We need our own small six-axis handling arm. For technical colleges it also has to come with a gripper and a guarded training cell around it. Machine shops will use the arm to load parts. Students will program it on small turned practice pieces of up to 0.2 kg. Plan on 3,000 arms a year, of which about 40 go out in a cell.

The arm carries 8 kg including the tool, with the centre of gravity up to 50 mm ahead of the tool flange and 50 mm off its axis. Reach to the wrist centre is 727 mm. I want at least 350°/s on the three main axes, 500°/s on the wrist axes, 300° of turn at the base and ±0.02 mm repeatability. It works beside coolant, so IP67, and no motor wiring may hang outside where it can snag. Keep it under 36 kg so that two people can lift it. The tool face is ISO 9409-1-31.5-4-M5, and the foot takes four M10 bolts on a 160 mm square. Our existing controller, in its own cabinet with 200 V servo outputs, feeds it through one cable.

The complete cell gets a floor spot of 1.25 x 1.25 m with the guard shut, and 2.0 m of height. It must weigh under 220 kg, two people must be able to move it between rooms, and the work surface should be 700 to 900 mm up. There is 230 V and 5 bar air. Opening the guard must stop the arm, to ISO 10218. Aim for €6,000 build cost for the arm and €5,000 more for the cell, both without the controller. We have turning, milling, sheet metal, welding, painting and assembly in house, plus regular suppliers for castings, forgings, extrusions, mouldings, rubber, gears, springs, tube and electrical parts.

**Design reasoning**

**What 8 kg at 727 mm asks of the joints**

1. **Load case.** The arm stretched level is the worst. With the load's sideways offset turned outward too, it sits √(130² + 50²) = 139 mm from the wrist centre and 345 + 342 + 139 = 826 mm from the shoulder: 8 × 9.81 × 0.826 = 65 N m. The links beyond the shoulder, estimated at 16.5 kg, add about 59 N m. The elbow holds 8 × 9.81 × 0.481 = 38 N m, plus about 12 for the forearm and wrist. A 40 mm shoulder offset completes the reach: 40 + 345 + 342 = 727 mm.

2. **Reducers.** I take strain-wave units. A planetary gearbox costs less, but one arcminute of play at 727 mm is 0.21 mm, ten times the repeatability allowed. Each unit has its own crossed-roller bearing. All six motors have brakes and absolute encoders.

| Joint | Holding torque, N m | Rated / peak, N m | Speed, °/s |
|---|---|---|---|
| J1 turn | none | 76 / 216 | 455 |
| J2 shoulder | 124 | 137 / 233 | 385 |
| J3 elbow | 50 | 57 / 96 | 520 |
| J4 roll | 11 | 18 / 44 | 550 |
| J5 bend | 11 | 19 / 29 | 550 |
| J6 twist | 4 | 11 / 23 | 1,000 |

The shoulder motor gives 1.9 N m × 100 × about 0.72 = 137 N m, and 6,500 rpm × 6 / 100 = 390°/s. J2, J3, J5 and J6 have fast inputs, so their units are sealed and run in oil.

**Getting the wires through four turning joints**

3. **J1 and J4 are hollow.** Their motors stand beside the axis and drive through belts, so the harness passes the middle in guide tubes of 31 and 15 mm bore. A motor on the axis saves the belt, but pushes the wires outside.

4. **The lower arm is a fork.** A single-sided arm has fewer pieces, but the motor shaft fills the middle of its one joint. In the fork, one cheek is driven. The other runs on 80 x 100 and 65 x 85 mm bearings, whose hollow spigots pass the harness. If one cheek's two side walls, 5 x 23 mm and 89 mm apart, took the whole peak, the stress would be 233,000 / (89 × 115) = 23 N/mm².

5. **The wrist motors sit in the forearm.** The 100 W motor with brake is 82 mm long, and the wrist's fork is 66 mm wide. J5 is driven by a belt in one cheek. J6 has a belt in the other cheek and a pair of mitre gears.

**Stopping a stretched arm at the base**

6. J1 turns ±170°, and two steel noses meet at 172°. A rigid stop would pass the whole blow to the castings. The stop ring therefore sits in a tolerance ring that holds against the drive's 216 N m and slips at 600. With an estimated 305 J in the moving arm and the drive still pushing, it stops in 305 / (600 − 216) = 0.79 rad, about 46°. The noses bear 600 / 0.064 = 9.4 kN.

**A cell built forty times a year**

7. **Frame.** A welded frame needs jigs, straightening and paint. Sawn aluminium profile needs none of these, which decides it at this price and number. The stand is 60 mm profile and the guard 30 mm. The table is slotted planks, so the arm's plate and the fixture's locators screw down with slot nuts.

8. **Moving it.** Four castors are rated 90 kg each. On an uneven floor I count on three: 178 / 3 = 59 kg each. Levelling feet lift them 9 mm clear for work.

9. **Guard.** Panes are clear polycarbonate: 5 mm in the walls, 3 mm in the roof, and 8 mm in the doors, which have a free edge. Two keyed door switches and the stop button open both channels of a safety relay. It pulls in again only on a reset button outside the guard. The arm reaches past the guard, so the cell depends on the controller's zone limits. I set these inside the panes by the stopping distance, measured at the cell's top speed with the gripper on, so that elbow, valves and tool all stop short. They must be safety-rated to ISO 10218, and no cell is released before rating and distance are both proved.

10. **Tool.** A bought parallel gripper gives 90 N. At a friction of 0.1 on two fingers that holds 18 N, against 1.2 N for the copper peg. The valves sit on the elbow, so the arm needs only one supply and one exhaust line.

**How the pieces are made**

- Base, turning head, lower arm halves, elbow, forearm and wrist: A356 gravity die castings, machined and painted. At 3,000 a year the dies pay. Pressure die casting would not take the sand cores that form the closed rooms. The lower arm splits at its middle, so neither half needs a core.
- Arm, forearm and elbow covers: moulded PC-ABS. Stepped screws stop on the casting, so their preload never squeezes the plastic.
- Hollow pulleys, guide tubes, bearing carrier, shafts, tool flange and J1 stop ring: turned, the ring's nose then milled.
- Motor plates, brackets, closing plates and J1 stop dog: laser-cut, some bent, the dog then milled.
- Adapter, fingers, robot plate and locators: milled, as 40 sets justify no tooling.
- Panes: routed. Profiles: sawn and drilled.
- Bought: motors, reducers, bearings, belts, small pulleys, mitre gears, seals, gripper, valves and electrical devices.

**Cables and hoses**

- One 72-contact connector brings power, brakes and encoder lines for all six motors.
- The harness is tied on both sides of each joint from J1 to J4. It hangs in a loop under J1, coils round J2 and J3, and runs straight through J4. The free lengths are 350, 310, 220 and 158 mm.
- No wire of the arm crosses J5 or J6. Gripper hoses and switch lead run outside in a conduit, in the cell only.

**Order of assembly**

1. Press guide tubes and bearings into place. In the base, the tolerance ring and stop ring go in before the lip seal, which is too narrow for them to pass.
2. Build the wrist into the forearm, then J4 and the J3 drive into the elbow.
3. Fit the J1 reducer, the stop dog and the J2 drive to the head, lower the head into the base, and add the J1 motor from below.
4. Join head and elbow with the driven half of the lower arm, then close the fork with the cable half.
5. Thread the harnesses, add the wrist motors, tension the belts and close the covers.
6. Build stand, panel and table; bolt down the arm; add the tool, guard and doors.
7. Zero J1 to J4 on their notches and J5, with one forearm cover off, on a gauge pin. Set the zone limits and test each stop channel.

For service, the J1 motor comes out from below, with the arm unbolted and the bottom plate off, and the J4 motor behind the elbow cover.

**Check against the brief**

- 8 kg with the stated offset: not yet shown. The tightest joint is J2, 124 of 137 N m, too close on estimated link weights. Before release the links must be weighed and the motor's heating in its closed housing worked out. The tilting load on the reducers' bearings is to be tested.
- Reach: met, 727 mm.
- Speeds: met, 385°/s at the slowest main axis and 550°/s at the slowest wrist axis.
- Base turn: met, 340°.
- Repeatability and IP67: to be tested. One side of J2, J3 and J5 has only its ball bearing's own seals; lip seals must be added there first. The PC-ABS covers need a soak in coolant.
- Motor wiring inside: met.
- Arm under 36 kg: met by estimate, 32 kg.
- Tool face, foot and single controller cable: met, M5 on 31.5 mm, 12 mm holes on a 160 mm square, one plug.
- Floor and height: met, 1,097 x 1,060 mm over stop button and handles, 1,806 mm over the roof screws.
- Cell under 220 kg: met by estimate, 178 kg on castors.
- Moved between rooms: missed at ordinary single doors, as it passes only through doorways wider than 1,060 mm. Question to the buyer before the cell's frame is released: are the colleges' doorways that wide, or must the whole cell become narrower and lose working room? The model still has the 1,060 mm width.
- Work surface: met, 788 mm.
- Practice pieces of 0.2 kg: met at rest, 18 N of grip for 2 N of weight. Programs must stay under (18 − 2) / 0.2 = 80 m/s².
- 230 V and 5 bar: met, the panel's supplies and the gripper are rated for them.
- Guard stops the arm: to be tested. The door switches don't lock, so the stopping time must first be worked out against a hand's reach through the door.
- Cost: not costed; quotes must be set against both targets before release. Stock profile, shared covers and uncored arm halves serve it.

Trade-offs I accept:

- The valves on the elbow limit J3 to +115°; the bare arm could go to +190°.
- After a crash the J1 stop ring must be set back or renewed.

Still open:

- The J2 coil bends to an estimated 15 mm radius, where 20 is usual; it must be widened.
- The tool conduit's loop hangs below the fingertips, brushes the table and is a wearing part; it must be rerouted clear of the table.

design.py (build123d, millimetres) builds the pieces and their assembly, and ends with product, the parts list, where each made piece names the folder of its shop programs. Its other words: bodies: what moves as one, the first standing still; joins: how the copies of a body hold; joints: a tree, each at 0 in the pose drawn; stops: copies that meet at the end of a range; couples: gears, screws, belts and cables; order: each copy with the way it comes from, and how far; show: about six seconds of the product at work; yearly: how many are made in a year; spec: the ratings, loads, sizes and flows of such a product; drives: what moves each axis; tools: tool points with their payload; harnesses: wires and cables with their ends, holds and runs, cut to length; tolerances: datums, sizes and fits that matter, by piece. Part 1 of 7:

FILE: design.py
"""Six-axis handling arm, 8 kg and 727 mm, with its gripper and its training cell.

Each link is drawn in its own frame: X forward, Y to the arm's left, Z up, with the lower arm upright and the forearm level.
"""

import math
from bisect import bisect
from functools import cache
from itertools import accumulate
from typing import NamedTuple

from build123d import *


# ------------------------------------------------------------------ axes and pose
SHOULDER_OFFSET, SHOULDER_HEIGHT = 40, 330
LOWER_ARM, ELBOW_OFFSET, FOREARM, HAND = 345, 40, 340, 80
ROBOT_AT = (-104, 215, 810)
TURN, LEAN, DROP, TWIST = -82.5, 28.5, 30.5, 7.5
BEND = 90 - LEAN - DROP

# ------------------------------------------------------------------ shop sizes
STOCK = 1.5  # on cast faces that are machined
DRAFT = 2
LEAD = 0.5  # lead-in chamfer of seats and shafts
MILLED_PLAY = 0.12  # in a seat that is too large for the boring head, and on a milled spigot
PRINT = 14  # length of core prints
PITCH = {2.5: 0.45, 3: 0.5, 4: 0.7, 5: 0.8, 6: 1, 8: 1.25, 10: 1.5, 12: 1.75, 16: 2}
TAP_DRILL = {2.5: 2.05, 3: 2.5, 4: 3.3, 5: 4.2, 6: 5, 8: 6.8, 10: 8.5, 12: 10.2, 16: 14}
CLEAR = {2.5: 2.9, 3: 3.4, 4: 4.5, 5: 5.5, 6: 6.6, 8: 9, 10: 11}
CAP_HEAD = {2.5: (4.5, 2), 3: (5.5, 2.5), 4: (7, 3), 5: (8.5, 4), 6: (10, 5), 8: (13, 6), 10: (16, 8)}  # ISO 4762: head and key
BUTTON_HEAD = {3: (5.7, 1.65, 2), 4: (7.6, 2.2, 2.5), 5: (9.5, 2.75, 3), 6: (10.5, 3.3, 4), 8: (14, 4.4, 5)}  # ISO 7380: head, height and key
BUTTON_COLLAR = {4: (9.4, 0.8), 5: (11.8, 1), 6: (13.6, 1.2)}  # ISO 7380-2: diameter and thickness
BEND_K = 0.38
ZERO_MARK = (3, 2, 10)  # width, depth and length of the notches on both sides of a seam, which one key enters when the axis is at zero
X, Y, Z = Vector(1, 0, 0), Vector(0, 1, 0), Vector(0, 0, 1)
UP = (Align.CENTER, Align.CENTER, Align.MIN)
DOWN = (Align.CENTER, Align.CENTER, Align.MAX)


class Holes(NamedTuple):
    """Like holes: their mouths, the way out of the metal, and the kind: drill, tap, ream, flat (a counterbore), seat (a bored fit) or recess."""

    mouths: list
    out: Vector
    d: float
    depth: float
    kind: str = "drill"
    through: bool = False


class Notch(NamedTuple):
    """A zero mark: where it starts on a face, the way out of that face, and the way to the rim."""

    start: Vector
    out: Vector
    along: Vector


class Servo(NamedTuple):
    """AC servomotor with brake and absolute encoder: flange square, across corners, pilot, bolt circle, screws, shaft, and lengths."""

    side: float
    corner: float
    pilot: float
    circle: float
    screw: float
    screws: int
    shaft: float
    shaft_length: float
    stator: float
    brake: float
    encoder: float
    cap: float

    @property
    def length(self):
        return self.stator + self.brake + self.encoder


class Reducer(NamedTuple):
    """Strain wave unit: outside, seat to output face, its own bolt circle, output and its bolt circle, spigot, input shaft or bore, and catalogue size."""

    outside: float
    length: float
    circle: float
    screw: float
    screws: int
    output: float
    out_circle: float
    out_screw: float
    out_screws: int
    spigot: float
    spigot_length: float
    shaft: float
    size: int


class Belt(NamedTuple):
    """Round-tooth belt stage: pitch, width, and the teeth of belt, motor pulley and driven pulley."""

    pitch: float
    width: float
    teeth: int
    driver: int
    driven: int

    def radius(self, teeth):
        return teeth * self.pitch / (2 * math.pi)

    @property
    def centres(self):
        r1, r2 = self.radius(self.driver), self.radius(self.driven)
        free = self.teeth * self.pitch - math.pi * (r1 + r2)
        return (free + math.sqrt(free**2 - 8 * (r2 - r1) ** 2)) / 4


def bolt_circle(centre, axis, d, count, start=0):
    u, v = (Y, Z) if abs(axis.X) else (X, Z) if abs(axis.Y) else (X, Y)
    turns = [math.radians(start + 360 * k / count) for k in range(count)]
    return [Vector(centre) + (u * math.cos(t) + v * math.sin(t)) * (d / 2) for t in turns]


def polar(radius, angle):
    return radius * math.cos(math.radians(angle)), radius * math.sin(math.radians(angle))


# ------------------------------------------------------------------ bought drives
TURN_SERVO = Servo(60, 79, 50, 70, 5, 4, 14, 22, 58, 26, 18, 54)  # 400 W
SHOULDER_SERVO = Servo(80, 99, 70, 90, 5, 4, 14, 26, 46, 24, 18, 54)  # 600 W, flat
ELBOW_SERVO = Servo(60, 79, 50, 70, 5, 4, 14, 24, 46, 24, 18, 54)  # 300 W
WRIST_SERVO = Servo(40, 54, 30, 46, 4, 2, 8, 11, 42, 24, 16, 38)  # 100 W, on J4, J5 and J6
SERVO_FLANGE, SERVO_PILOT, SOCKET_AT, SOCKET_HEIGHT = 6, 2, 22, 9
SHAFT_FLAT = 0.5

TURN_GEAR = Reducer(142, 40, 96, 5, 8, 112, 132, 5, 12, 80, 3, 36, 32)  # hollow hat type: the outer ring is the output
SHOULDER_GEAR = Reducer(112, 40, 102, 4, 12, 80, 64, 6, 10, 70, 4, 14, 32)  # flat cup type
ELBOW_GEAR = Reducer(92, 36, 82, 4, 8, 62, 50, 5, 8, 50, 4, 14, 20)
ROLL_GEAR = Reducer(82, 32, 52, 4, 6, 62, 74, 3, 8, 42, 3, 19, 17)  # hollow hat type
BEND_GEAR = Reducer(66, 18, 59, 3, 8, 40, 24, 3, 8, 52, 14, 8, 17)  # flat, with an input shaft; its rigid ring is the flange
HALF_PITCH = 22.5  # of eight screws, which straddle the centre lines
TWIST_GEAR = Reducer(62, 24, 55, 3, 6, 42, 13, 3, 6, 24, 2.9, 8, 17)  # flat cup type
GEAR_NOSE = 6  # a cup unit's output stands this far out of its housing
GEAR_GRIP = 12  # and its screws clamp this much of the housing
GEAR_FLOOR = 3  # its housing's back wall
HUB_FLOOR = 3  # the wave generator's floor, which a screw draws against the shaft's end
END_SCREW = {14: (5, 12), 8: (3, 8)}  # by shaft: thread and length
OIL_PLUG = {14: (12, 10), 8: (8, 6)}  # closes the way to that screw, and is the filler
KEY, KEY_SUNK, KEY_GRIP = (5, 5, 12), 3, 0.02  # DIN 6885 A, in a P9 keyway
HAT_RING = 20  # height of a hat unit's outer ring
HAT_INPUT = 12  # its input shaft stands this far behind the seat
BEND_FLANGE = 5

TURN_BELT = Belt(5, 9, 56, 25, 40)
ROLL_BELT = Belt(3, 6, 57, 26, 40)
BEND_BELT = Belt(3, 6, 92, 20, 20)
TWIST_BELT = Belt(3, 6, 122, 20, 20)
TOOTH = {3: (0.4, 0.8, 2, 1.3), 5: (0.6, 1.1, 3, 2.1)}  # by pitch: pitch line to land, to the back, groove width and depth
PULLEY_FLANGE, PULLEY_PLAY = 0.8, 0.4

# ------------------------------------------------------------------ base
FOOT, FOOT_HEIGHT, FOOT_CORNER, FOOT_BOLTS, FOOT_RELIEF, FOOT_PAD = 194, 18, 16, 160, 6, 52
PAD_CORNER, LEDGE, LEDGE_WALL = 40, 6, 5  # the bottom plate seals on the rim and on a ledge round each pad
BASE_HEIGHT, COLLAR, BASE_FLARE, BASE_WALL, SCALLOP = 200, 162, 250, 7, 20
SEAM = 0.5  # each link stops this far short of a joint's seam
BOX_BACK, BOX_WIDTH, BOX_HEIGHT, BOX_SHOULDER = -108, 128, 142, 178
WINDOW_WIDTH, WINDOW_HEIGHT, WINDOW_Z = 104, 96, 74
TURN_SEAT, TURN_DECK = 170, 17  # the deck that carries J1
TURN_SEAL = (TURN_GEAR.outside, 152, 6)
TURN_POST, TURN_PLATE = 35, 6  # plate and posts are aluminium, and lead the motor's heat into the deck
TURN_POSTS = [(-42, 44), (-42, -44), (22, 56), (22, -56)]
TURN_PLATE_Z = TURN_SEAT - TURN_DECK - TURN_POST - TURN_PLATE
STOP_TRACK, STOP_FLOOR = 106, TURN_SEAT - 6  # inner diameter and floor of the stop ring's track in the deck
CONNECTOR_PLATE = (120, 116, 3)
GASKET = 1  # drawn unsqueezed, while its six screws press it by about 15 %

FOOT_HOLES = Holes([Vector(x * FOOT_BOLTS / 2, y * FOOT_BOLTS / 2, FOOT_HEIGHT - 1) for x in (-1, 1) for y in (-1, 1)], Z, 12, FOOT_HEIGHT - 1, through=True)
FOOT_FACES = Holes([m + Z * 2 for m in FOOT_HOLES.mouths], Z, 24, 2, "flat")
COLLAR_BORE = Holes([Z * (BASE_HEIGHT - SEAM)], Z, TURN_GEAR.outside + 4, BASE_HEIGHT - SEAM - TURN_SEAT, "recess")
COLLAR_SEAL = Holes([Z * (BASE_HEIGHT - SEAM)], Z, TURN_SEAL[1], TURN_SEAL[2] + 1, "seat")
TURN_PILOT = Holes([Z * TURN_SEAT], Z, TURN_GEAR.spigot, TURN_DECK, "seat", True)
TURN_DECK_HOLES = Holes(bolt_circle(Z * TURN_SEAT, Z, TURN_GEAR.circle, TURN_GEAR.screws, HALF_PITCH), Z, CLEAR[TURN_GEAR.screw], TURN_DECK, through=True)
TURN_POST_TAPS = Holes([Vector(x, y, STOP_FLOOR) for x, y in TURN_POSTS], Z, 5, STOP_FLOOR - TURN_SEAT + TURN_DECK, "tap", True)
DECK_UNDERSIDE = Holes([Z * (TURN_SEAT - TURN_DECK - 3)], -Z, 136, 3, "flat")
BOTTOM_TAPS = Holes([Vector(x, y, FOOT_RELIEF) for x, y in [(91, 28), (91, -28), (28, 90), (-28, 90), (28, -90), (-28, -90), (-102, 28), (-102, -28)]], -Z, 4, 8, "tap")
CONNECTOR_TAPS = Holes([Vector(BOX_BACK, y, WINDOW_Z + z) for y in (-50, 0, 50) for z in (-53, 53)], -X, 4, 9.5, "tap", True)
FOOT_DOWELS = Holes([Vector(87, 60) * side for side in (-1, 1)], -Z, 8, 10, "ream")
BASE_ZERO = Notch(Vector(2.5 - COLLAR / 2, 0, BASE_HEIGHT - SEAM), Z, -X)

# ------------------------------------------------------------------ turning head (origin on J1, at the seam)
SHOULDER_Z = SHOULDER_HEIGHT - BASE_HEIGHT
DISC_HEIGHT, HEAD_BARREL, NECK_WIDTH, HEAD_WALL, HEAD_BACK = 50, 122, 108, 6, -70
BARREL_END = 74  # half the length of the shoulder's and the elbow's barrel
OUTPUT_FACE = 90  # J2 and J3 drive the lower arm this far from its middle
BULKHEAD = 9
HEAD_SEAT = TURN_SEAT + TURN_GEAR.length - BASE_HEIGHT
HEAD_FLOOR = 11
NECK = [(42, 40, 22), (52, 135, 30), (30, 158, 30), (-41.5, 118, 31.5), (-53.5, 38, 19.5)]
HEAD_WINDOW, HEAD_COVER, HEAD_COVER_Z = (62, 44), (84, 64, 2), 86
SHOULDER_BEARING, ELBOW_BEARING = (80, 100, 10), (65, 85, 10)  # 6816 and 6813
TURN_TUBE, ROLL_TUBE = (34, 31, 104), (17, 15, 75)  # outside, bore, length
TIE_OFFSET, TIE_FOOT, TIE_PITCH, TIE_WIDTH, TIE_SHEET, TIE_LEG, TIE_LONG_LEG = 8, 16, 10, 18, 2, 28, 62
HEAD_TIE_AT = -24  # behind the J2 motor
COIL, COIL_BOSS = 20, 3  # radius at which the harness starts to coil round J2 and J3, and the bosses that its bracket stands on

SHOULDER_SEAT = SHOULDER_GEAR.length - OUTPUT_FACE
HEAD_PILOT = Holes([Z * SEAM], -Z, TURN_GEAR.outside + MILLED_PLAY, HEAD_SEAT - SEAM, "seat")
HEAD_RING_TAPS = Holes(bolt_circle(Z * HEAD_SEAT, Z, TURN_GEAR.out_circle, TURN_GEAR.out_screws, 15), -Z, TURN_GEAR.out_screw, HEAD_FLOOR, "tap", True)
HEAD_TUBE_SEAT = Holes([Z * HEAD_SEAT], -Z, TURN_TUBE[0], HEAD_FLOOR, "seat", True)
HEAD_TIE_HOLES = Holes([Vector(HEAD_TIE_AT + y * TIE_PITCH / 2, -TIE_OFFSET - TIE_FOOT, HEAD_SEAT) for y in (-1, 1)], -Z, CLEAR[3], HEAD_FLOOR, through=True)
HEAD_TIE_SINKS = Holes(HEAD_TIE_HOLES.mouths, -Z, 6.5, 4, "flat")
HEAD_COVER_TAPS = Holes([Vector(HEAD_BACK, y * 37, HEAD_COVER_Z + z * 26) for y in (-1, 1) for z in (-1, 1)], -X, 4, HEAD_WALL + 1, "tap", True)


class Barrel(NamedTuple):
    """The seats of a barrel that holds a cup unit, its motor behind it, and the bearing of the other cheek."""

    pocket: Holes
    pilot: Holes
    gear_taps: Holes
    motor_face: Holes
    motor_taps: Holes
    bearing: Holes


def barrel_seats(centre, gear, servo, bearing, start):
    seat = centre + Y * (gear.length - OUTPUT_FACE)
    return Barrel(
        Holes([centre - Y * BARREL_END], -Y, gear.outside + 1, BARREL_END + seat.Y, "recess"),
        Holes([seat], -Y, gear.spigot, BULKHEAD, "seat", True),
        Holes(bolt_circle(seat, Y, gear.circle, gear.screws, start), -Y, gear.screw, BULKHEAD, "tap", True),
        Holes([seat + Y * (BULKHEAD + 3)], Y, servo.corner + 1, 3, "flat"),
        Holes(bolt_circle(seat, Y, servo.circle, servo.screws, 45), -Y, servo.screw, BULKHEAD, "tap", True),
        Holes([centre + Y * BARREL_END], Y, bearing[1], bearing[2] + 3, "seat", True),
    )


SHOULDER = Vector(SHOULDER_OFFSET, 0, SHOULDER_Z)
SHOULDER_SEATS = barrel_seats(SHOULDER, SHOULDER_GEAR, SHOULDER_SERVO, SHOULDER_BEARING, 0)
ELBOW_SEATS = barrel_seats(Vector(), ELBOW_GEAR, ELBOW_SERVO, ELBOW_BEARING, HALF_PITCH)
SHOULDER_MARK, ELBOW_MARK, ROLL_MARK = 59.5, 50, 50  # radii at which the zero notches start
HEAD_ZEROS = [Notch(Vector(BASE_ZERO.start.X, 0, SEAM), -Z, -X), Notch(SHOULDER - Vector(SHOULDER_MARK, BARREL_END), -Y, -X)]

# ------------------------------------------------------------------ lower arm (origin on J2); both halves are drawn on the +Y side
CHEEK_IN, CHEEK_RIM, CHEEK_OUT, CHEEK_WALL = 75, 98, 110, 5
SHOULDER_CHEEK, ELBOW_CHEEK, WAIST, WAIST_AT, WAIST_CURVE = 64, 53, 47, 215, 900
CHEEK = [(0, 0, SHOULDER_CHEEK), (WAIST + WAIST_CURVE, WAIST_AT, -WAIST_CURVE), (0, LOWER_ARM, ELBOW_CHEEK), (-WAIST - WAIST_CURVE, WAIST_AT, -WAIST_CURVE)]
WEB = [(-STOCK, 34, 127, 223), (14, 34.6, 126.2, 224.5), (29, 35.3, 125, 227), (43, 36.2, 123, 232), (55, 37.4, 119.5, 240), (65, 38.8, 113, 251), (72, 40.3, 102, 264), (76, 42, 88, 278)]  # y, half depth, from, to
WEB_CORNER, WEB_FLOOR = 16, 10
COVER_WALL, COVER_SEAT = 2.5, 3
COVER_SCREW = {3: (3.8, 5.8, 5), 4: (5, 8, 6)}  # stepped screws: shoulder, head and length of thread
COVER_PLAY, FORE_COVER_PLAY, LONG_COVER_PLAY = 0.2, 0.8, 1.2  # round the shoulders; the longer a cover, the more its shrinkage scatters
COVER_SHOULDER = 29  # the cover's edge is a quarter ellipse of this width
TIE_BAR_AT, TIE_BAR_Y, TIE_BAR_SPAN = (160, 196), 84, 72
ARM_SCREWS = [polar(56, -55), polar(56, 10), (42, 135), (41, 235), (polar(45, -10)[0], LOWER_ARM + polar(45, -10)[1]), (polar(45, 55)[0], LOWER_ARM + polar(45, 55)[1])]

ARM_COVER_TAPS = Holes([Vector(side * x, CHEEK_RIM, z) for x, z in ARM_SCREWS for side in (-1, 1)], Y, 4, 7, "tap")
WEB_SCREWS = [Vector(x, 0, z) for x in (-17, 17) for z in (144, 175, 206)]
WEB_HOLES = Holes(WEB_SCREWS, -Y, CLEAR[6], WEB_FLOOR, through=True)
WEB_FACES = Holes([m + Y * (WEB_FLOOR + 1) for m in WEB_SCREWS], Y, 12, 2, "flat")
WEB_TAPS = Holes(WEB_SCREWS, -Y, 6, WEB_FLOOR, "tap", True)
WEB_DOWELS = Holes([Vector(0, 0, z) for z in (140, 210)], -Y, 6, WEB_FLOOR, "ream", True)
TIE_BAR_TAPS = Holes([Vector(x * TIE_BAR_SPAN / 2, TIE_BAR_Y, z) for z in TIE_BAR_AT for x in (-1, 1)], Y, 3, 5.5, "tap")
ARM_EARTH = Holes([Vector(TIE_BAR_SPAN / 2, TIE_BAR_Y, sum(TIE_BAR_AT) / 2)], Y, 4, 6.5, "tap")
TIE_FACES = Holes([m + Y * 2 for m in TIE_BAR_TAPS.mouths + ARM_EARTH.mouths], Y, 10, 2, "flat")
HUBS = [(0, SHOULDER_GEAR, SHOULDER_BEARING), (LOWER_ARM, ELBOW_GEAR, ELBOW_BEARING)]
HUB_RECESSES = [Holes([Vector(0, CHEEK_IN, z)], -Y, gear.outside + 2, OUTPUT_FACE - GEAR_NOSE + 1 - CHEEK_IN, "recess") for z, gear, _ in HUBS]
HUB_PILOTS = [Holes([Vector(0, OUTPUT_FACE - GEAR_NOSE + 1, z)], -Y, gear.output, GEAR_NOSE - 1, "seat") for z, gear, _ in HUBS]
HUB_HOLES = [Holes(bolt_circle((0, CHEEK_RIM, z), Y, gear.out_circle, gear.out_screws), Y, CLEAR[gear.out_screw], CHEEK_RIM - OUTPUT_FACE, through=True) for z, gear, _ in HUBS]
HUB_WEBS = [(53, 37), (44.5, 311)]  # where each hub's pad runs into the rim
HUB_PORTS = Holes([Vector(0, CHEEK_RIM, z) for z, *_ in HUBS], Y, 14, CHEEK_RIM - OUTPUT_FACE, through=True)  # for the oil plugs
ARM_ZEROS = [Notch(Vector(SHOULDER_MARK, CHEEK_IN, 0), -Y, X), Notch(Vector(0, CHEEK_IN, LOWER_ARM + ELBOW_MARK), -Y, Z)]
SPIGOT_END, SPIGOT_WALL, SPIGOT_GRIP = BARREL_END - 11, 6, 0.02  # the bearings are pressed up to a shoulder

# ------------------------------------------------------------------ elbow housing (origin on J3)
ELBOW_BORE, ELBOW_BACK, ELBOW_TOP = 92, -55, 106
ROLL_SEAM, ROLL_SEAT, ROLL_DECK, ROLL_COLLAR = 64, 70, 8, 102
ROLL_SEAL = (84, 94, 5)
ELBOW_ROWS = [(ELBOW_BACK - 2 * STOCK, 45.5, -17, 100.7, 4), (-42, 50.1, -27.5, 103.3, 3.85), (-26.5, 53.3, -34.8, 104.9, 3.7), (-11, 55, -38.5, 105.7, 3.6), (4.5, 55.3, -39.5, 106, 3.55), (20, 54.8, -38, 106, 3.45), (35.5, 53.7, -31.2, 105.4, 3.2), (51, 52.2, -19.8, 101.5, 2.6), (ROLL_SEAM + 2 * STOCK, 50.9, -10.4, 89.6, 1.95)]  # x, half width, bottom, top, fullness
ELBOW_BARREL, ELBOW_FLARE = 104, [(0, 88), (14, 87), (28, 85), (39, 79), (47, 68), (54, 58.5), (61, 54), (68, 52.6), (BARREL_END + STOCK, 52.1)]  # y and top of the barrel, which flows into the body
ELBOW_ROOM = [(ELBOW_BACK + 6, 41, -18, 98.5, 4), (-33.5, 46, -26.5, 99.7, 3.8), (-18, 49, -31.5, 100.6, 3.7), (-2, 50, -33, 101, 3.6), (13.5, 49.7, -32, 101, 3.5), (29, 48.6, -28, 100.8, 3.3), (45, 46.3, -17, 99, 2.8), (ROLL_SEAT - ROLL_DECK - STOCK, 40, 1, 87, 2.1)]
ELBOW_COVER_ROWS = [(ELBOW_BACK, 46.2, -19, 101.3, 4), (-63, 45.5, -17.5, 95, 4), (-72, 44, -14, 85, 4), (-78, 41, -9, 76, 4), (-80, 36, -3, 69, 4)]
ELBOW_WINDOW = (62, 101, 47)  # width, height and middle
ROLL_POST, ROLL_PLATE, ROLL_SLIDE = 25, 3, 2  # the plate slides this far to tension the belt
ROLL_POSTS, ROLL_START = [(-24.5, 21), (24.5, 21), (25.5, 0)], 30  # a key reaches all three over the J3 motor; the reducer's screws lie between them
ROLL_PLATE_X = ROLL_SEAT - ROLL_DECK - ROLL_POST - ROLL_PLATE
ROLL_AXIS = Z * ELBOW_OFFSET
ELBOW_BAND = (102, 10)  # diameter and width of the machined band at the barrel's drive end
PAD_AT, PAD_SPAN, PAD_TOP = -22, 40, ELBOW_TOP + 2  # the user's pad on top

ROLL_PILOT = Holes([ROLL_AXIS + X * ROLL_SEAT], X, ROLL_GEAR.spigot, ROLL_DECK, "seat", True)
ROLL_DECK_HOLES = Holes(bolt_circle(ROLL_PILOT.mouths[0], X, ROLL_GEAR.circle, ROLL_GEAR.screws, ROLL_START), X, CLEAR[ROLL_GEAR.screw], ROLL_DECK, through=True)
ROLL_POST_TAPS = Holes([ROLL_AXIS + Vector(ROLL_SEAT, y, z) for y, z in ROLL_POSTS], X, 4, ROLL_DECK, "tap", True)
ROLL_DECK_BACK = Holes([ROLL_AXIS + X * (ROLL_SEAT - ROLL_DECK - 3)], -X, 73, 3, "flat")
ELBOW_COVER_TAPS = Holes([Vector(ELBOW_BACK, y * 38, z) for y in (-1, 1) for z in (10, 72)], -X, 4, 7, "tap", True)
PAD_TAPS = Holes([Vector(PAD_AT, y * PAD_SPAN / 2, PAD_TOP) for y in (-1, 1)], Z, 5, 9, "tap", True)
SPARE_TAPS = Holes([Vector(28, y * 42, 92) for y in (-1, 1)], Z, 4, 6, "tap")
SPARE_BOSS, SPARE_BOSS_IN = (21, 35, 79), 33  # from, to and underside; the bosses go on inside the wall, so that their threads stay blind
ELBOW_ZEROS = [Notch(Vector(0, -BARREL_END, ELBOW_MARK), -Y, Z), Notch(ROLL_AXIS + Vector(ROLL_SEAM, 0, ROLL_MARK), X, Z)]

# ------------------------------------------------------------------ forearm (origin at the wrist centre)
FORE_ROOT = ROLL_SEAM + SEAM - FOREARM
FORE_SEAT = ROLL_SEAT + ROLL_GEAR.length - FOREARM
FORE_FLOOR, FORE_WALL = 9, 5
FORK_GAP, FORE_SIDE, FORE_OUT, FORE_TIP, FORE_HIGH, FORE_COVER_START = 33, 43, 57, 42, 50.5, -240
NOSE, NOSE_TIP = (-115, 8.2, 40), (-57.3, 5)  # top and underside roll over into a wedge that ends at the wrist, and that the bent wrist just clears
FORE_COVER_EDGE = 13
OGIVE = [(FORE_ROOT + 14, ROLL_COLLAR / 2), (-210, 63), (-115, 72)]
FORE_WINDOW = (-212, -85, 30.5)  # from, to and half height
BLANK_AT, BLANK, BLANK_PITCH, BLANK_Z = -146, 40, 32, 48.5
WRIST_BEARING = (45, 58, 7)  # 6809
MOTOR_PLATE = (44, 75, 2)
PLATE_SCREWS = [(-14, 33.5), (-14, -33.5), (14, -33.5)]
JACK_AT, JACK_TAB, JACK_PIN = (29, 33, 7.5), (9, 11), 4  # the pin that the tension screw pushes against

FORE_SEAL = Holes([X * FORE_ROOT], -X, ROLL_SEAL[1], ROLL_SEAL[2] + 0.5, "seat")
FORE_RECESS = Holes([X * FORE_ROOT], -X, ROLL_GEAR.outside + 4, FORE_SEAT - FORE_ROOT - 5, "recess")
FORE_PILOT = Holes([X * (FORE_SEAT - 5)], -X, ROLL_GEAR.outside, 5, "seat")
FORE_RING_TAPS = Holes(bolt_circle(X * FORE_SEAT, X, ROLL_GEAR.out_circle, ROLL_GEAR.out_screws, HALF_PITCH), -X, ROLL_GEAR.out_screw, 6, "tap")
FORE_TUBE_SEAT = Holes([X * FORE_SEAT], -X, ROLL_TUBE[0], FORE_FLOOR, "seat", True)
FORE_TIE_HOLES = Holes([Vector(FORE_SEAT, y * TIE_PITCH / 2, -TIE_OFFSET - TIE_FOOT) for y in (-1, 1)], -X, CLEAR[3], FORE_FLOOR, through=True)
FORE_TIE_SINKS = Holes(FORE_TIE_HOLES.mouths, -X, 6.5, 4, "flat")
BEND_SEAT = FORE_SIDE - BEND_FLANGE
BEND_RECESS = Holes([-Y * FORE_SIDE], -Y, BEND_GEAR.outside + 1, BEND_FLANGE, "recess")
BEND_PILOT = Holes([-Y * BEND_SEAT], -Y, BEND_GEAR.spigot, BEND_SEAT - FORK_GAP, "seat", True)
BEND_TAPS = Holes(bolt_circle(-Y * BEND_SEAT, Y, BEND_GEAR.circle, BEND_GEAR.screws, HALF_PITCH), -Y, BEND_GEAR.screw, BEND_SEAT - FORK_GAP, "tap", True)
WRIST_BEARING_SEAT = Holes([Y * FORE_SIDE], Y, WRIST_BEARING[1], FORE_SIDE - FORK_GAP, "seat", True)
FORE_SCREWS = [(-228, 28), (-190, 39), (-66, 38), (-20, 37), polar(37.5, 42)]
FORE_COVER_TAPS = [Holes([Vector(x, side * FORE_SIDE, up * z) for x, z in FORE_SCREWS for up in (-1, 1)], Y * side, 3, 6, "tap") for side in (-1, 1)]
WRIST_MOTORS = [(-1, -BEND_BELT.centres), (1, -TWIST_BELT.centres)]  # side and place of J5's and J6's motor
PLATE_TAPS = [Holes([Vector(x + u, side * FORE_SIDE, -side * v) for u, v in PLATE_SCREWS], Y * side, 3, 8, "tap", True) for side, x in WRIST_MOTORS]
JACK_HOLES = [Holes([Vector(x + JACK_AT[0], side * FORE_SIDE, -side * JACK_AT[1])], Y * side, JACK_PIN, 10, "ream", True) for side, x in WRIST_MOTORS]
BLANK_TAPS = Holes([Vector(BLANK_AT + x * BLANK_PITCH / 2, y * BLANK_PITCH / 2, BLANK_Z) for x in (-1, 1) for y in (-1, 1)], Z, 3, 8, "tap", True)
BLANK_PORT = Holes([Vector(BLANK_AT, 0, BLANK_Z)], Z, 20, 8, through=True)
FORE_ZERO = Notch(Vector(FORE_ROOT, 0, ROLL_MARK), -X, Z)
HOLDER_AT, HOLDER_PITCH = Vector(4, -(FORK_GAP + FORE_SIDE) / 2, 44.5), 14  # the tool conduit is held on the fork beside the wrist, with a loop long enough for all of J5 and J6
HOLDER_TAPS = Holes([HOLDER_AT + X * side * HOLDER_PITCH / 2 for side in (-1, 1)], Z, 3, 5.5, "tap")
ZERO_PIN_AT = -37.5  # a gauge pin passes the fork and enters the wrist when J5 is at zero
FORK_ZERO = Holes([Vector(ZERO_PIN_AT, -FORE_SIDE, 0)], -Y, ZERO_MARK[0], FORE_SIDE - FORK_GAP, "ream", True)
ZERO_PLUG, ZERO_PLUG_LENGTH = Holes(FORK_ZERO.mouths, -Y, 4, 5.5, "tap"), 4  # a screw plug shuts that hole under the cover

# ------------------------------------------------------------------ wrist (origin at the wrist centre)
WRIST_BARREL, WRIST_HALF, WRIST_NECK, TWIST_SEAT = 82, 32, 63, 44
NECK_POCKET = (16.5, 23, 15)  # inner and outer radius, and depth
WRIST_FLOOR, CARRIER_SEAT, CARRIER_SPIGOT, CARRIER_CIRCLE = 6, 27, 30, 37
MITRE_MODULE, MITRE_TEETH, MITRE_FACE, MITRE_BACK, MITRE_HUB, MITRE_BORE = 1, 20, 4, 20, 16, 6
SHAFT_BEARING, SHAFT_SHOULDER, BEARING_GAP = (12, 24, 6), 22, 7  # 6901; the pairs begin this far from the wrist centre, and stand this far apart
CLIP_GROOVE, CLIP = (11.5, 1.1), 1  # DIN 471
BEND_OUTPUT = BEND_SEAT - BEND_GEAR.length
FLANGE_LENGTH = HAND - TWIST_SEAT - TWIST_GEAR.length
FLANGE, FLANGE_SPIGOT, FLANGE_RECESS, FLANGE_CIRCLE = 50, 40, 20, 31.5  # ISO 9409-1-31.5-4-M5

WRIST_RECESS = Holes([-Y * WRIST_HALF], -Y, BEND_GEAR.spigot + 2, WRIST_HALF - BEND_OUTPUT - 3, "recess")
WRIST_PILOT = Holes([-Y * (BEND_OUTPUT + 3)], -Y, BEND_GEAR.output, 3, "seat")
WRIST_HOLES = Holes(bolt_circle(-Y * BEND_OUTPUT, Y, BEND_GEAR.out_circle, BEND_GEAR.out_screws, HALF_PITCH), -Y, CLEAR[BEND_GEAR.out_screw], WRIST_FLOOR, through=True)
WRIST_FLOOR_FACE = Holes([-Y * (BEND_OUTPUT - WRIST_FLOOR - 3)], Y, CARRIER_SPIGOT, 3, "flat")
CARRIER_RECESS = Holes([Y * WRIST_HALF], Y, WRIST_BEARING[0] + 1, WRIST_HALF - CARRIER_SEAT, "recess")
CARRIER_PILOT = Holes([Y * CARRIER_SEAT], Y, CARRIER_SPIGOT, 15, "seat", True)
CARRIER_TAPS = Holes(bolt_circle(Y * CARRIER_SEAT, Y, CARRIER_CIRCLE, 4, 45), Y, 3, 7, "tap")
PINION_SEAT = Holes([X * TWIST_SEAT], X, SHAFT_BEARING[1], TWIST_SEAT - SHAFT_SHOULDER, "seat")
PINION_WAY = Holes([X * SHAFT_SHOULDER], X, 22, 10, "recess", True)
TWIST_TAPS = Holes(bolt_circle(X * TWIST_SEAT, X, TWIST_GEAR.circle, TWIST_GEAR.screws, 30), X, TWIST_GEAR.screw, 7, "tap")
WRIST_DOWELS = Holes([Vector(0, -BEND_OUTPUT, z) for z in (-15.5, 15.5)], -Y, 4, WRIST_FLOOR + STOCK, "ream", True)
GREASE_FACE = Holes([Vector(0, -5, WRIST_BARREL / 2 + 1.5)], Z, 10, 2, "flat")
GREASE_PORT = Holes([GREASE_FACE.mouths[0] - Z * GREASE_FACE.depth], Z, 6, 6.5, "tap", True)  # fills the mitre gears' room with fluid grease
WRIST_ZERO = Holes([Vector(ZERO_PIN_AT, -WRIST_HALF, 0)], -Y, ZERO_MARK[0], 4, "ream")


# ================================================================== shapes that many pieces are built from
def facing(origin, out, x_dir=None):
    """The plane at origin whose normal is out."""
    return Plane(origin, x_dir=x_dir or (Y if abs(Vector(out).X) > 0.9 else X), z_dir=out)


def turned(profile, origin=(0, 0, 0), axis=Z):
    """A solid of revolution from (radius, height) points."""
    return Solid.revolve(Face(Wire.make_polygon([(r, 0, z) for r, z in profile])), 360, Axis.Z).moved(facing(origin, axis).location)


def rod(origin, axis, d, length, draft=0):
    """A cylinder that narrows by draft along its axis."""
    return turned([(0, 0), (d / 2, 0), (d / 2 - length * math.tan(math.radians(draft)), length), (0, length)], origin, axis)


def brick(x, y, z):
    return Solid.make_box(x[1] - x[0], y[1] - y[0], z[1] - z[0], Plane((x[0], y[0], z[0])))


def contour(circles, inset=0):
    """The face whose outline runs anticlockwise round circles (u, v, radius); a negative radius is a hollow curve."""
    rounds = [(Vector(u, v), r - inset) for u, v, r in circles]
    ways = [math.atan2((b - a).Y, (b - a).X) - math.acos((p - q) / (b - a).length) for (a, p), (b, q) in zip(rounds, rounds[1:] + rounds[:1])]
    edges = []
    for k, (centre, r) in enumerate(rounds):
        sweep = (ways[k] - ways[k - 1]) % math.tau - (r < 0) * math.tau
        arc = [centre + Vector(math.cos(t), math.sin(t)) * r for t in (ways[k - 1], ways[k - 1] + sweep / 2, ways[k])]
        after, radius = rounds[(k + 1) % len(rounds)]
        edges += [Edge.make_three_point_arc(*arc), Edge.make_line(arc[2], after + Vector(math.cos(ways[k]), math.sin(ways[k])) * radius)]
    return Face(Wire(edges))


def oblong(u0, u1, v0, v1, r):
    """The circles of a rectangle with round corners."""
    return [(u0 + r, v0 + r, r), (u1 - r, v0 + r, r), (u1 - r, v1 - r, r), (u0 + r, v1 - r, r)]


def drafted(face, plane, length, draft=DRAFT, edge=0):
    """The face raised from the plane with draft, its far edge rounded."""
    solid = Solid.extrude(face, (0, 0, length))
    if draft:
        solid = solid.draft([f for f in solid.faces() if abs(f.normal_at().Z) < 0.5], Plane.XY, draft)
    if edge:
        solid = solid.fillet(edge, solid.faces().sort_by(Axis.Z)[-1].edges())
    return solid.moved(plane.location)


def sideways(circles, start, end, draft=DRAFT, edge=0, inset=0):
    """A contour in X and Z, raised along Y from start to end."""
    way = 1 if end > start else -1
    solid = drafted(contour(circles, inset), Plane.XZ.offset(start * way), abs(end - start), draft, edge)
    return solid.mirror(Plane.XZ) if way > 0 else solid


def both_sides(circles, half, draft=DRAFT, edge=0, inset=0):
    return sideways(circles, 0, half, draft, edge, inset) + sideways(circles, 0, -half, draft, edge, inset)


def barrel(centre, d, half, edge, draft=1.2):
    """A barrel along Y, d across at its ends and fuller at the parting."""
    belly = d / 2 + half * math.tan(math.radians(draft))
    solid = turned([(0, -half), (d / 2, -half), (belly, 0), (d / 2, half), (0, half)], centre, Y).rotate(Axis(centre, Y), 100)
    return solid.fillet(edge, [e for e in solid.edges().filter_by(GeomType.CIRCLE) if abs(e.arc_center.Y) > 1]) if edge else solid


def section(x, half, bottom, top, fullness, slope=0.03):
    """A full oval across X; its two sides lean in from the middle plane by slope."""
    mid, high, edges = (bottom + top) / 2, (top - bottom) / 2, []
    for side in (half, -half):
        turns = [k * math.pi / 400 for k in range(401)]
        rise = [math.sin(t) ** (2 / fullness) if 0 < k < 400 else 0 for k, t in enumerate(turns)]
        fine = [Vector(x, side * r, mid + (high - slope * half * r) * math.copysign(abs(math.cos(t)) ** (2 / fullness), math.cos(t))) for t, r in zip(turns, rise)]
        run = [0, *accumulate((b - a).length for a, b in zip(fine, fine[1:]))]
        spots = [(bisect(run, s := run[-1] * k / 14) - 1, s) for k in range(1, 14)]
        points = [fine[0], *(fine[i] + (fine[i + 1] - fine[i]) * ((s - run[i]) / (run[i + 1] - run[i])) for i, s in spots), fine[-1]]
        ways = [Vector(0, way * side, -2 * slope * half).normalized() * (run[-1] / 14) for way in (1, -1)]
        edges.append(Edge.make_spline(points, ways, parameters=list(range(15)), scale=False))
    return Wire(edges)


def lofted(rows):
    return Solid.make_loft([section(*row) for row in rows])


def drill_depth(holes):
    """How deep the full diameter of the drill goes."""
    return holes.depth + (3 * PITCH[holes.d] if holes.kind == "tap" and not holes.through else 0)


def cutters(*patterns):
    """What the tools take out for these holes."""
    solids = []
    for h in patterns:
        r, deep = h.d / 2, drill_depth(h) + 2 * h.through
        if h.kind == "seat":
            profile = [(r + LEAD, 0), (r, -LEAD), (r, -deep), (0, -deep)]
        elif h.through or h.kind in ("flat", "recess"):
            profile = [(r, 0), (r, -deep), (0, -deep)]
        elif h.kind == "tap":
            core = TAP_DRILL[h.d] / 2
            profile = [(r, 0), (r, -h.depth), (core, -h.depth), (core, -deep), (0, -deep - 0.36 * core)]
        else:
            profile = [(r, 0), (r, -deep), (0, -deep - 0.36 * r)]
        solids += [turned([(0, 0), *profile], mouth, h.out) for mouth in h.mouths]
    return solids


def notch_cutter(notch):
    width, depth, length = ZERO_MARK
    slot = contour([(0, 0, width / 2), (length, 0, width / 2)])
    return drafted(slot, facing(notch.start - notch.out * depth, notch.out, notch.along), depth, 0)


def blended(solid, first, second, radius):
    """The solid with a fillet where the surfaces of two bodies meet."""
    skins = [body.shells()[0] for body in (first, second)]
    return solid.fillet(radius, [e for e in solid.edges() if all(skin.distance_to(e @ t) < 0.01 for skin in skins for t in (0.3, 0.7))])


def bend_allowance(thickness, angle):
    return math.radians(abs(angle)) * thickness * (1 + BEND_K)


def folded(flat, thickness, bends):
    """Sheet folded up, at a radius of one thickness, to the left of each (from, to, angle); the outermost bend comes first."""
    sheet = Solid.extrude(flat.face(), (0, 0, thickness))
    for a, b, angle in bends:
        frame, span, zone = Plane(Vector(a), x_dir=Vector(b) - Vector(a), z_dir=Z).location, (Vector(b) - Vector(a)).length, bend_allowance(thickness, angle)
        hinge = Axis((0, -zone / 2, 2 * thickness), X)
        sheet = sheet.moved(frame.inverse())
        wing = (sheet & brick((-0.1, span + 0.1), (zone / 2, 500), (-200, 200))).moved(Pos(0, -zone, 0)).rotate(hinge, angle)
        knee = Solid.revolve(brick((0, span), (-zone / 2, 0), (0, thickness)).faces().sort_by(Axis.Y)[0], angle, hinge)
        sheet = (sheet - brick((-0.1, span + 0.1), (-zone / 2, 500), (-200, 200)) + knee + wing).moved(frame)
    return sheet


# ================================================================== base
def base_flare(inset, bottom, top):
    """A cone with four flats and a scallop for each bolt, and the connector box behind it."""
    slope = (FOOT - COLLAR) / 2 / BASE_HEIGHT
    half = FOOT / 2 - 1 - inset - bottom * slope
    cone = [(0, bottom), (BASE_FLARE / 2 - inset, bottom), (BASE_FLARE / 2 - inset - 2, FOOT_HEIGHT + 2), (COLLAR / 2 + 0.5 - inset, BASE_HEIGHT - 12), (COLLAR / 2 - inset, BASE_HEIGHT + STOCK), (0, BASE_HEIGHT + STOCK)]
    with BuildPart() as flare:
        add(drafted(contour(oblong(-half, half, -half, half, 25)), Plane.XY.offset(bottom), BASE_HEIGHT + STOCK - bottom, math.degrees(math.atan(slope)) - 0.5))
        add(turned(cone).rotate(Axis.Z, 180), mode=Mode.INTERSECT)
        back, side = BOX_BACK - STOCK - 4 + inset * 1.7, BOX_WIDTH / 2 + 2 - inset
        box = drafted(contour(oblong(back, -20, -side, side, 10)), Plane.XY.offset(bottom), BOX_SHOULDER + 20 - bottom, 1.5)
        add(box.split(Plane((BOX_BACK, 0, BOX_HEIGHT - inset * 0.6), z_dir=(BOX_HEIGHT - BOX_SHOULDER, 0, 40)), Keep.BOTTOM))
        grown = SCALLOP + inset * 0.9
        scallop = contour(oblong(FOOT_BOLTS / 2 - grown, FOOT, FOOT_BOLTS / 2 - grown, FOOT, grown))
        with PolarLocations(0, 4):
            add(drafted(scallop, Plane.XY.offset(bottom - 1), BASE_HEIGHT + 20, -1.2), mode=Mode.SUBTRACT)
        split(bisect_by=Plane.XY.offset(top), keep=Keep.BOTTOM)
    return flare.part


@cache
def base_outside():
    with BuildPart() as base:
        add(base_flare(0, -STOCK, BASE_HEIGHT + STOCK - SEAM))
        add(drafted(contour(oblong(-FOOT / 2, FOOT / 2, -FOOT / 2, FOOT / 2, FOOT_CORNER), -0.5), Plane.XY.offset(-STOCK), FOOT_HEIGHT + STOCK, edge=2))
    return base.part


def stop_track(stock=0):
    inner, outer = STOP_TRACK / 2 + stock, COLLAR_BORE.d / 2 - stock
    return turned([(inner, STOP_FLOOR + stock), (outer, STOP_FLOOR + stock), (outer, TURN_SEAT + stock), (inner, TURN_SEAT + stock)])


@cache
def base_core():
    with BuildPart() as core:
        add(base_flare(BASE_WALL, FOOT_HEIGHT, TURN_SEAT - TURN_DECK - STOCK))
        add(base_flare(BASE_WALL + 3, -PRINT, FOOT_HEIGHT + 1))
        add([drafted(pad, Plane.XY.offset(FOOT_RELIEF - STOCK), LEDGE_WALL + STOCK, 0) for pad in foot_pads(-LEDGE)], mode=Mode.SUBTRACT)
        add(rod(Z * (TURN_SEAT - TURN_DECK - 5), Z, TURN_GEAR.spigot - 2 * STOCK, TURN_DECK + 10))
        add(rod(Z * (TURN_SEAT + STOCK), Z, COLLAR_BORE.d - 2 * STOCK, BASE_HEIGHT - TURN_SEAT + PRINT, 1))
        add(stop_track(STOCK))
        window = contour(oblong(-WINDOW_WIDTH / 2, WINDOW_WIDTH / 2, -WINDOW_HEIGHT / 2, WINDOW_HEIGHT / 2, 8))
        add(drafted(window, facing((BOX_BACK + 16, 0, WINDOW_Z), -X), 24, 1))
        add(brick((BOX_BACK - 2 * PRINT, BOX_BACK - STOCK), (-WINDOW_WIDTH / 2 - 2, WINDOW_WIDTH / 2 + 2), (-PRINT, WINDOW_Z + WINDOW_HEIGHT / 2 + 2)))  # the window's print
    return core.part


def foot_pads(inset=0):
    near = FOOT / 2 - FOOT_PAD
    return [contour(oblong(near, FOOT, near, FOOT, PAD_CORNER), inset).rotate(Axis.Z, 90 * k) for k in range(4)]


def make_base():
    with BuildPart() as base:
        add(base_outside())
        add(base_core(), mode=Mode.SUBTRACT)
        add(brick((BOX_BACK, FOOT), (-FOOT, FOOT), (0, BASE_HEIGHT - SEAM)), mode=Mode.INTERSECT)
        with BuildSketch():  # the underside is relieved between four pads
            Rectangle(1.5 * FOOT, 1.5 * FOOT)
            add(foot_pads(), mode=Mode.SUBTRACT)
        extrude(amount=FOOT_RELIEF, mode=Mode.SUBTRACT)
        add(cutters(COLLAR_BORE, COLLAR_SEAL, TURN_PILOT, DECK_UNDERSIDE, FOOT_FACES), mode=Mode.SUBTRACT)
        add(stop_track(), mode=Mode.SUBTRACT)
        add(cutters(FOOT_HOLES, TURN_DECK_HOLES, TURN_POST_TAPS, BOTTOM_TAPS, CONNECTOR_TAPS, FOOT_DOWELS), mode=Mode.SUBTRACT)
        add(notch_cutter(BASE_ZERO), mode=Mode.SUBTRACT)
    return base.part


# ================================================================== turning head
def barrel_core(centre, seats, room):
    """The room for motor and reducer, with a print at each end."""
    seat, r = seats.pilot.mouths[0].Y, lambda holes: holes.d / 2 - STOCK
    inner, end = seat + BULKHEAD + STOCK, BARREL_END + STOCK
    profile = [(0, -end - PRINT), (r(seats.pocket) - 1, -end - PRINT), (r(seats.pocket), -end + 2), (r(seats.pocket), seat - STOCK), (r(seats.pilot), seat - STOCK), (r(seats.pilot), inner)]
    profile += [(room / 2 - 3, inner), (room / 2, inner + 3), (room / 2, BARREL_END - 17), (r(seats.bearing), BARREL_END - 12), (r(seats.bearing), end - 2), (r(seats.bearing) - 1, end + PRINT), (0, end + PRINT)]
    return turned(profile, centre, Y).rotate(Axis(centre, Y), 100)


@cache
def head_outside():
    with BuildPart() as disc:
        with BuildSketch(Plane.XZ):
            Polygon((0, SEAM - STOCK - 2), (COLLAR / 2, SEAM - STOCK), (COLLAR / 2, DISC_HEIGHT - 3), (0, DISC_HEIGHT + 7), align=None)
            fillet(vertices().group_by(Axis.X)[-1].sort_by(Axis.Y)[-1], 7)
        revolve(axis=Axis.Z)
    neck, drum = both_sides(NECK, NECK_WIDTH / 2, edge=11), barrel(SHOULDER, HEAD_BARREL, BARREL_END + STOCK, 0)
    with BuildPart() as head:
        add(blended(blended(disc.part + neck, disc.part, neck, 5) + drum, neck, drum, 9))
    return head.part

@cache
def head_core():
    with BuildPart() as core:
        add(barrel_core(SHOULDER, SHOULDER_SEATS, HEAD_BARREL - 2 * HEAD_WALL))
        neck = both_sides(NECK, NECK_WIDTH / 2 - HEAD_WALL, edge=6, inset=HEAD_WALL + STOCK)
        add(neck & brick((HEAD_BACK + HEAD_WALL, 99), (SHOULDER_SEAT + BULKHEAD + STOCK + 1, 99), (HEAD_SEAT + HEAD_FLOOR + 2, 170)))
        floor, room = HEAD_SEAT + HEAD_FLOOR, COLLAR / 2 - HEAD_WALL
        recess, hole = HEAD_PILOT.d / 2 - STOCK, TURN_TUBE[0] / 2 - STOCK
        add(turned([(0, -PRINT - 3), (recess - 1, -PRINT), (recess, 0), (recess, HEAD_SEAT - STOCK), (hole, HEAD_SEAT - STOCK), (hole, floor), (room - 3, floor), (room, floor + 3), (room, DISC_HEIGHT - 13), (room - 4, DISC_HEIGHT - 8), (0, DISC_HEIGHT)]))
        width, height = HEAD_WINDOW
        add(drafted(contour(oblong(-width / 2, width / 2, -height / 2, height / 2, 10)), facing((HEAD_BACK + 16, 0, HEAD_COVER_Z), -X), 18 + PRINT, 1))
    return core.part


def make_turning_head():
    with BuildPart() as head:
        add(head_outside())
        add(head_core(), mode=Mode.SUBTRACT)
        add(brick((-COLLAR, COLLAR), (-COLLAR, COLLAR), (-10, SEAM)), mode=Mode.SUBTRACT)
        for side in (-1, 1):
            add(rod(SHOULDER + Y * side * BARREL_END, Y * side, HEAD_BARREL + 10, 5), mode=Mode.SUBTRACT)
        add(brick((HEAD_BACK - 10, HEAD_BACK), (-NECK_WIDTH, NECK_WIDTH), (DISC_HEIGHT + 2, SHOULDER_HEIGHT)), mode=Mode.SUBTRACT)
        add(cutters(*SHOULDER_SEATS), mode=Mode.SUBTRACT)
        add(cutters(HEAD_PILOT, HEAD_TUBE_SEAT, HEAD_RING_TAPS, HEAD_TIE_HOLES, HEAD_TIE_SINKS, HEAD_COVER_TAPS), mode=Mode.SUBTRACT)
        add([notch_cutter(notch) for notch in HEAD_ZEROS], mode=Mode.SUBTRACT)
    return head.part


# ================================================================== lower arm: two halves that meet in the web
def web(rows, inset=0):
    return Solid.make_loft([(Plane.XZ.offset(-y) * contour(oblong(-half, half, low, high, WEB_CORNER + half - WEB[0][1]), inset)).outer_wire() for y, half, low, high in rows])


def cheek(inner):
    return sideways(CHEEK, CHEEK_RIM + STOCK, inner, edge=3) + web(WEB)


def cheek_dish(circles, inset):
    """The hollow side of a cheek, which runs on into the web; bosses stand in it for the cover's screws."""
    top, floor = CHEEK_RIM + STOCK, CHEEK_IN + CHEEK_WALL
    rows = [(WEB_FLOOR, 34.4, 126.5, 224), (28, 35.2, 125, 227), (46, 36.4, 122.5, 233), (64, 38.3, 117, 245), (floor + 1, 41, 104, 261)]
    with BuildPart() as dish:
        add(sideways(circles, top, floor, 3, 2, inset))
        add(web(rows, CHEEK_WALL + 0.5))
        add([rod(m - Y * 22, Y, 13, 26, 3) for m in ARM_COVER_TAPS.mouths], mode=Mode.SUBTRACT)
    return dish.part


@cache
def drive_half_outside():
    with BuildPart() as half:
        add(cheek(CHEEK_IN - STOCK))
        for recess, pilot in zip(HUB_RECESSES, HUB_PILOTS):
            add(rod(recess.mouths[0] - Y * 2, Y, recess.d - 2 * STOCK, recess.depth + 2 - STOCK, 3), mode=Mode.SUBTRACT)
            add(rod(pilot.mouths[0] - Y * 2, Y, pilot.d - 2 * STOCK, pilot.depth + 2 - STOCK, 3), mode=Mode.SUBTRACT)
    return half.part


@cache
def drive_half_room():
    with BuildPart() as room:
        add(cheek_dish(CHEEK, CHEEK_WALL))
        for recess, (x, z) in zip(HUB_RECESSES, HUB_WEBS):
            add(rod(recess.mouths[0], Y, recess.d + 16, 30, 3), mode=Mode.SUBTRACT)
            for side in (-1, 1):
                add(rod((side * x, CHEEK_IN, z), Y, 16, 30, 3), mode=Mode.SUBTRACT)
    return room.part


def make_drive_half():
    with BuildPart() as half:
        add(drive_half_outside())
        add(drive_half_room(), mode=Mode.SUBTRACT)
        add(brick((-99, 99), (0, CHEEK_RIM), (-99, LOWER_ARM + 99)), mode=Mode.INTERSECT)
        add([rod(r.mouths[0], -Y, r.d + 26, STOCK + 0.5) for r in HUB_RECESSES], mode=Mode.SUBTRACT)
        add(cutters(*HUB_RECESSES, *HUB_PILOTS, *HUB_HOLES), mode=Mode.SUBTRACT)
        add(cutters(WEB_FACES, WEB_HOLES, WEB_DOWELS, ARM_COVER_TAPS, HUB_PORTS), mode=Mode.SUBTRACT)
        add([notch_cutter(notch) for notch in ARM_ZEROS], mode=Mode.SUBTRACT)
    return half.part


@cache
def cable_half_outside():
    with BuildPart() as half:
        add(cheek(CHEEK_IN))
        for z, _, (bore, _, _) in HUBS:
            add(rod((0, CHEEK_IN + 1, z), -Y, bore + 6, CHEEK_IN + 1 - SPIGOT_END + STOCK, 3))
    return half.part


@cache
def cable_half_room():
    with BuildPart() as room:
        add(cheek_dish(CHEEK, CHEEK_WALL))
        add([sideways([(m.X, m.Z, 5.4), (1.4 * m.X, m.Z, 5.4)], 44, TIE_BAR_Y + STOCK, 1) for m in TIE_FACES.mouths], mode=Mode.SUBTRACT)
        for z, _, (bore, _, _) in HUBS:
            r, floor = bore / 2 - SPIGOT_WALL, CHEEK_IN + CHEEK_WALL
            add(turned([(0, SPIGOT_END - STOCK), (r, SPIGOT_END - STOCK), (r + 0.8, floor - 3), (r + 4, floor + 1), (0, floor + 1)], Z * z, Y))
    return room.part


def make_cable_half():
    with BuildPart() as half:
        add(cable_half_outside())
        add(cable_half_room(), mode=Mode.SUBTRACT)
        add(brick((-99, 99), (0, CHEEK_RIM), (-99, LOWER_ARM + 99)), mode=Mode.INTERSECT)
        for z, _, (bore, _, _) in HUBS:  # bearing spigots
            r = (bore + SPIGOT_GRIP) / 2
            add(turned([(0, 50), (bore / 2 + 6, 50), (bore / 2 + 6, BARREL_END), (r, BARREL_END), (r, SPIGOT_END + LEAD), (r - LEAD, SPIGOT_END), (0, SPIGOT_END)], Z * z, Y), mode=Mode.SUBTRACT)
        add(cutters(TIE_FACES), mode=Mode.SUBTRACT)
        add(cutters(WEB_TAPS, WEB_DOWELS, ARM_COVER_TAPS, TIE_BAR_TAPS, ARM_EARTH), mode=Mode.SUBTRACT)
    return half.part


# ================================================================== elbow housing
@cache
def elbow_outside():
    rows = [(y, ELBOW_BARREL / 2 + (BARREL_END - y) * math.tan(math.radians(1.5)), top) for y, top in ELBOW_FLARE]
    rings = [Plane.XZ.offset(-y) * Wire([Edge.make_circle(r, start_angle=180, end_angle=360), Edge.make_ellipse(r, top, start_angle=0, end_angle=180)]) for y, r, top in rows]
    flare = Solid.make_loft(rings)
    with BuildPart() as elbow:
        add(lofted(ELBOW_ROWS) & both_sides(oblong(ELBOW_BACK - 2 * STOCK + 0.2, ROLL_SEAM + 2 * STOCK - 0.2, -99, 199, 9), BARREL_END, 1.5))
        add(flare + flare.mirror(Plane.XZ))
        add(turned([(0, ROLL_SEAM), (ROLL_SEAL[0] / 2 + STOCK + 0.5, ROLL_SEAM), (ROLL_SEAL[0] / 2 + STOCK, ROLL_SEAT + STOCK), (0, ROLL_SEAT + STOCK + 1.5)], ROLL_AXIS, X).rotate(Axis(ROLL_AXIS, X), 90))
        add(both_sides(oblong(PAD_AT - 10, PAD_AT + 10, ELBOW_TOP - 12, PAD_TOP + STOCK + 0.7, 4), PAD_SPAN / 2 + 9, edge=1.5))
        for side in (-1, 1):
            add(sideways(oblong(*SPARE_BOSS, 93.5, 4), side * 30, side * 48.5, edge=2))
    return elbow.part


@cache
def elbow_core():
    width, height, middle = ELBOW_WINDOW
    with BuildPart() as core:
        add(lofted(ELBOW_ROOM) & brick((-99, 99), (ELBOW_SEATS.pilot.mouths[0].Y + BULKHEAD + STOCK + 0.5, 99), (-99, 199)))
        add([sideways(oblong(*SPARE_BOSS, ELBOW_TOP, 4), side * ELBOW_BARREL / 2, side * SPARE_BOSS_IN, edge=2) for side in (-1, 1)], mode=Mode.SUBTRACT)
        add(barrel_core(Vector(), ELBOW_SEATS, ELBOW_BORE))
        add(rod(ROLL_AXIS + X * (ROLL_SEAT - ROLL_DECK - 5), X, ROLL_GEAR.spigot - 2 * STOCK, ROLL_DECK + 8 + PRINT, 1))
        add(drafted(contour(oblong(-width / 2, width / 2, -height / 2, height / 2, 16)), facing((ELBOW_BACK + 20, 0, middle), -X), 22 + PRINT, 0.5))
    return core.part


def make_elbow_housing():
    with BuildPart() as elbow:
        add(elbow_outside())
        add(elbow_core(), mode=Mode.SUBTRACT)
        add(brick((ELBOW_BACK, ROLL_SEAT), (-BARREL_END, BARREL_END), (-99, PAD_TOP)), mode=Mode.INTERSECT)
        r = ROLL_SEAL[0] / 2  # the spigot that the seal runs on
        add(turned([(r, ROLL_SEAM), (70, ROLL_SEAM), (70, ROLL_SEAT), (r - LEAD, ROLL_SEAT), (r, ROLL_SEAT - LEAD)], ROLL_AXIS, X), mode=Mode.SUBTRACT)
        r, step = ELBOW_BAND[0] / 2, BARREL_END - ELBOW_BAND[1]
        add(turned([(r, step), (r + 6, step), (r + 6, BARREL_END), (r - LEAD, BARREL_END), (r, BARREL_END - LEAD)], axis=-Y), mode=Mode.SUBTRACT)
        add(cutters(*ELBOW_SEATS), mode=Mode.SUBTRACT)
        add([rod(m, Z, 10, 12) for m in SPARE_TAPS.mouths], mode=Mode.SUBTRACT)
        add(cutters(ROLL_PILOT, ROLL_DECK_BACK, ROLL_DECK_HOLES, ROLL_POST_TAPS, ELBOW_COVER_TAPS, PAD_TAPS, SPARE_TAPS), mode=Mode.SUBTRACT)
        add([notch_cutter(notch) for notch in ELBOW_ZEROS], mode=Mode.SUBTRACT)
    return elbow.part


# ================================================================== forearm
FORE_OUTLINE = [(0, 0, FORE_TIP + 1.3), (FORE_ROOT - 20, 0, FORE_HIGH + 2.3)]


def ogive(inset=0):
    """The round root that swells into the forearm's box."""
    with BuildPart() as root:
        with BuildSketch(Plane.XZ):
            with BuildLine():
                swell = ThreePointArc(*[(x, r - inset) for x, r in OGIVE])
                Polyline(swell @ 0, (FORE_ROOT - STOCK, ROLL_COLLAR / 2 - inset), (FORE_ROOT - STOCK - 2, 0), (60, 0), (60, OGIVE[-1][1] + 5), swell @ 1)
            make_face()
        revolve(axis=Axis.X)
    return root.part


@cache
def forearm_outside():
    with BuildPart() as forearm:
        add(both_sides(FORE_OUTLINE, FORE_OUT, 1.7))
        add(ogive(), mode=Mode.INTERSECT)
        add(sideways(oblong(HOLDER_AT.X - HOLDER_PITCH, HOLDER_AT.X + HOLDER_PITCH, 32, HOLDER_AT.Z + 2 * STOCK, 3), 0, -FORE_OUT))
        for side in (-1, 1):  # where the covers lie
            add(sideways(oblong(FORE_COVER_START + 1, 99, -80, 80, 10), side * (FORE_SIDE + STOCK), side * 70, -3), mode=Mode.SUBTRACT)
        add(both_sides(oblong(BLANK_AT - BLANK / 2 - 2, BLANK_AT + BLANK / 2 + 2, BLANK_Z - 8, BLANK_Z + STOCK, 3), BLANK / 2 + 2, edge=1.5))
    return forearm.part


@cache
def forearm_core():
    start, end, half = FORE_WINDOW
    (centre, level, roll), high = NOSE, sum(NOSE[1:]) + 7
    with BuildPart() as core:
        room = [(NOSE_TIP[0] - 14, 0, 8), (end - 19, 34, 7), (FORE_SEAT + FORE_FLOOR + 8, 33, 8), (FORE_SEAT + FORE_FLOOR + 8, -33, 8), (end - 19, -34, 7)]
        add(both_sides(room, FORE_SIDE - 8, 0, 4) & ogive(FORE_WALL))
        add(both_sides(oblong(start, end, -half, half, 8), FORE_SIDE + PRINT, 1))
        r, hole = FORE_PILOT.d / 2 - STOCK, ROLL_TUBE[0] / 2 - STOCK
        add(turned([(0, FORE_ROOT - PRINT - 3), (r - 1, FORE_ROOT - PRINT), (r, FORE_ROOT), (r, FORE_SEAT - STOCK), (hole, FORE_SEAT - STOCK), (hole, FORE_SEAT + FORE_FLOOR + 5), (0, FORE_SEAT + FORE_FLOOR + 5)], axis=X).rotate(Axis.X, 90))
        gap = [(centre, -level, -roll), (centre + 2, -high - 0.5, 6), (FORE_TIP + 10, -high, 7), (FORE_TIP + 10, high, 7), (centre + 2, high + 0.5, 6), (centre, level, -roll), (NOSE_TIP[0], 0, -NOSE_TIP[1])]
        add(both_sides(gap, FORK_GAP, 1))
        add(rod(Y * (FORK_GAP - 2), Y, WRIST_BEARING[1] - 2 * STOCK, 12 + PRINT, 1))
        add(rod(-Y * (FORK_GAP - 2), -Y, BEND_GEAR.spigot - 2 * STOCK, 12 + PRINT, 1))
    return core.part
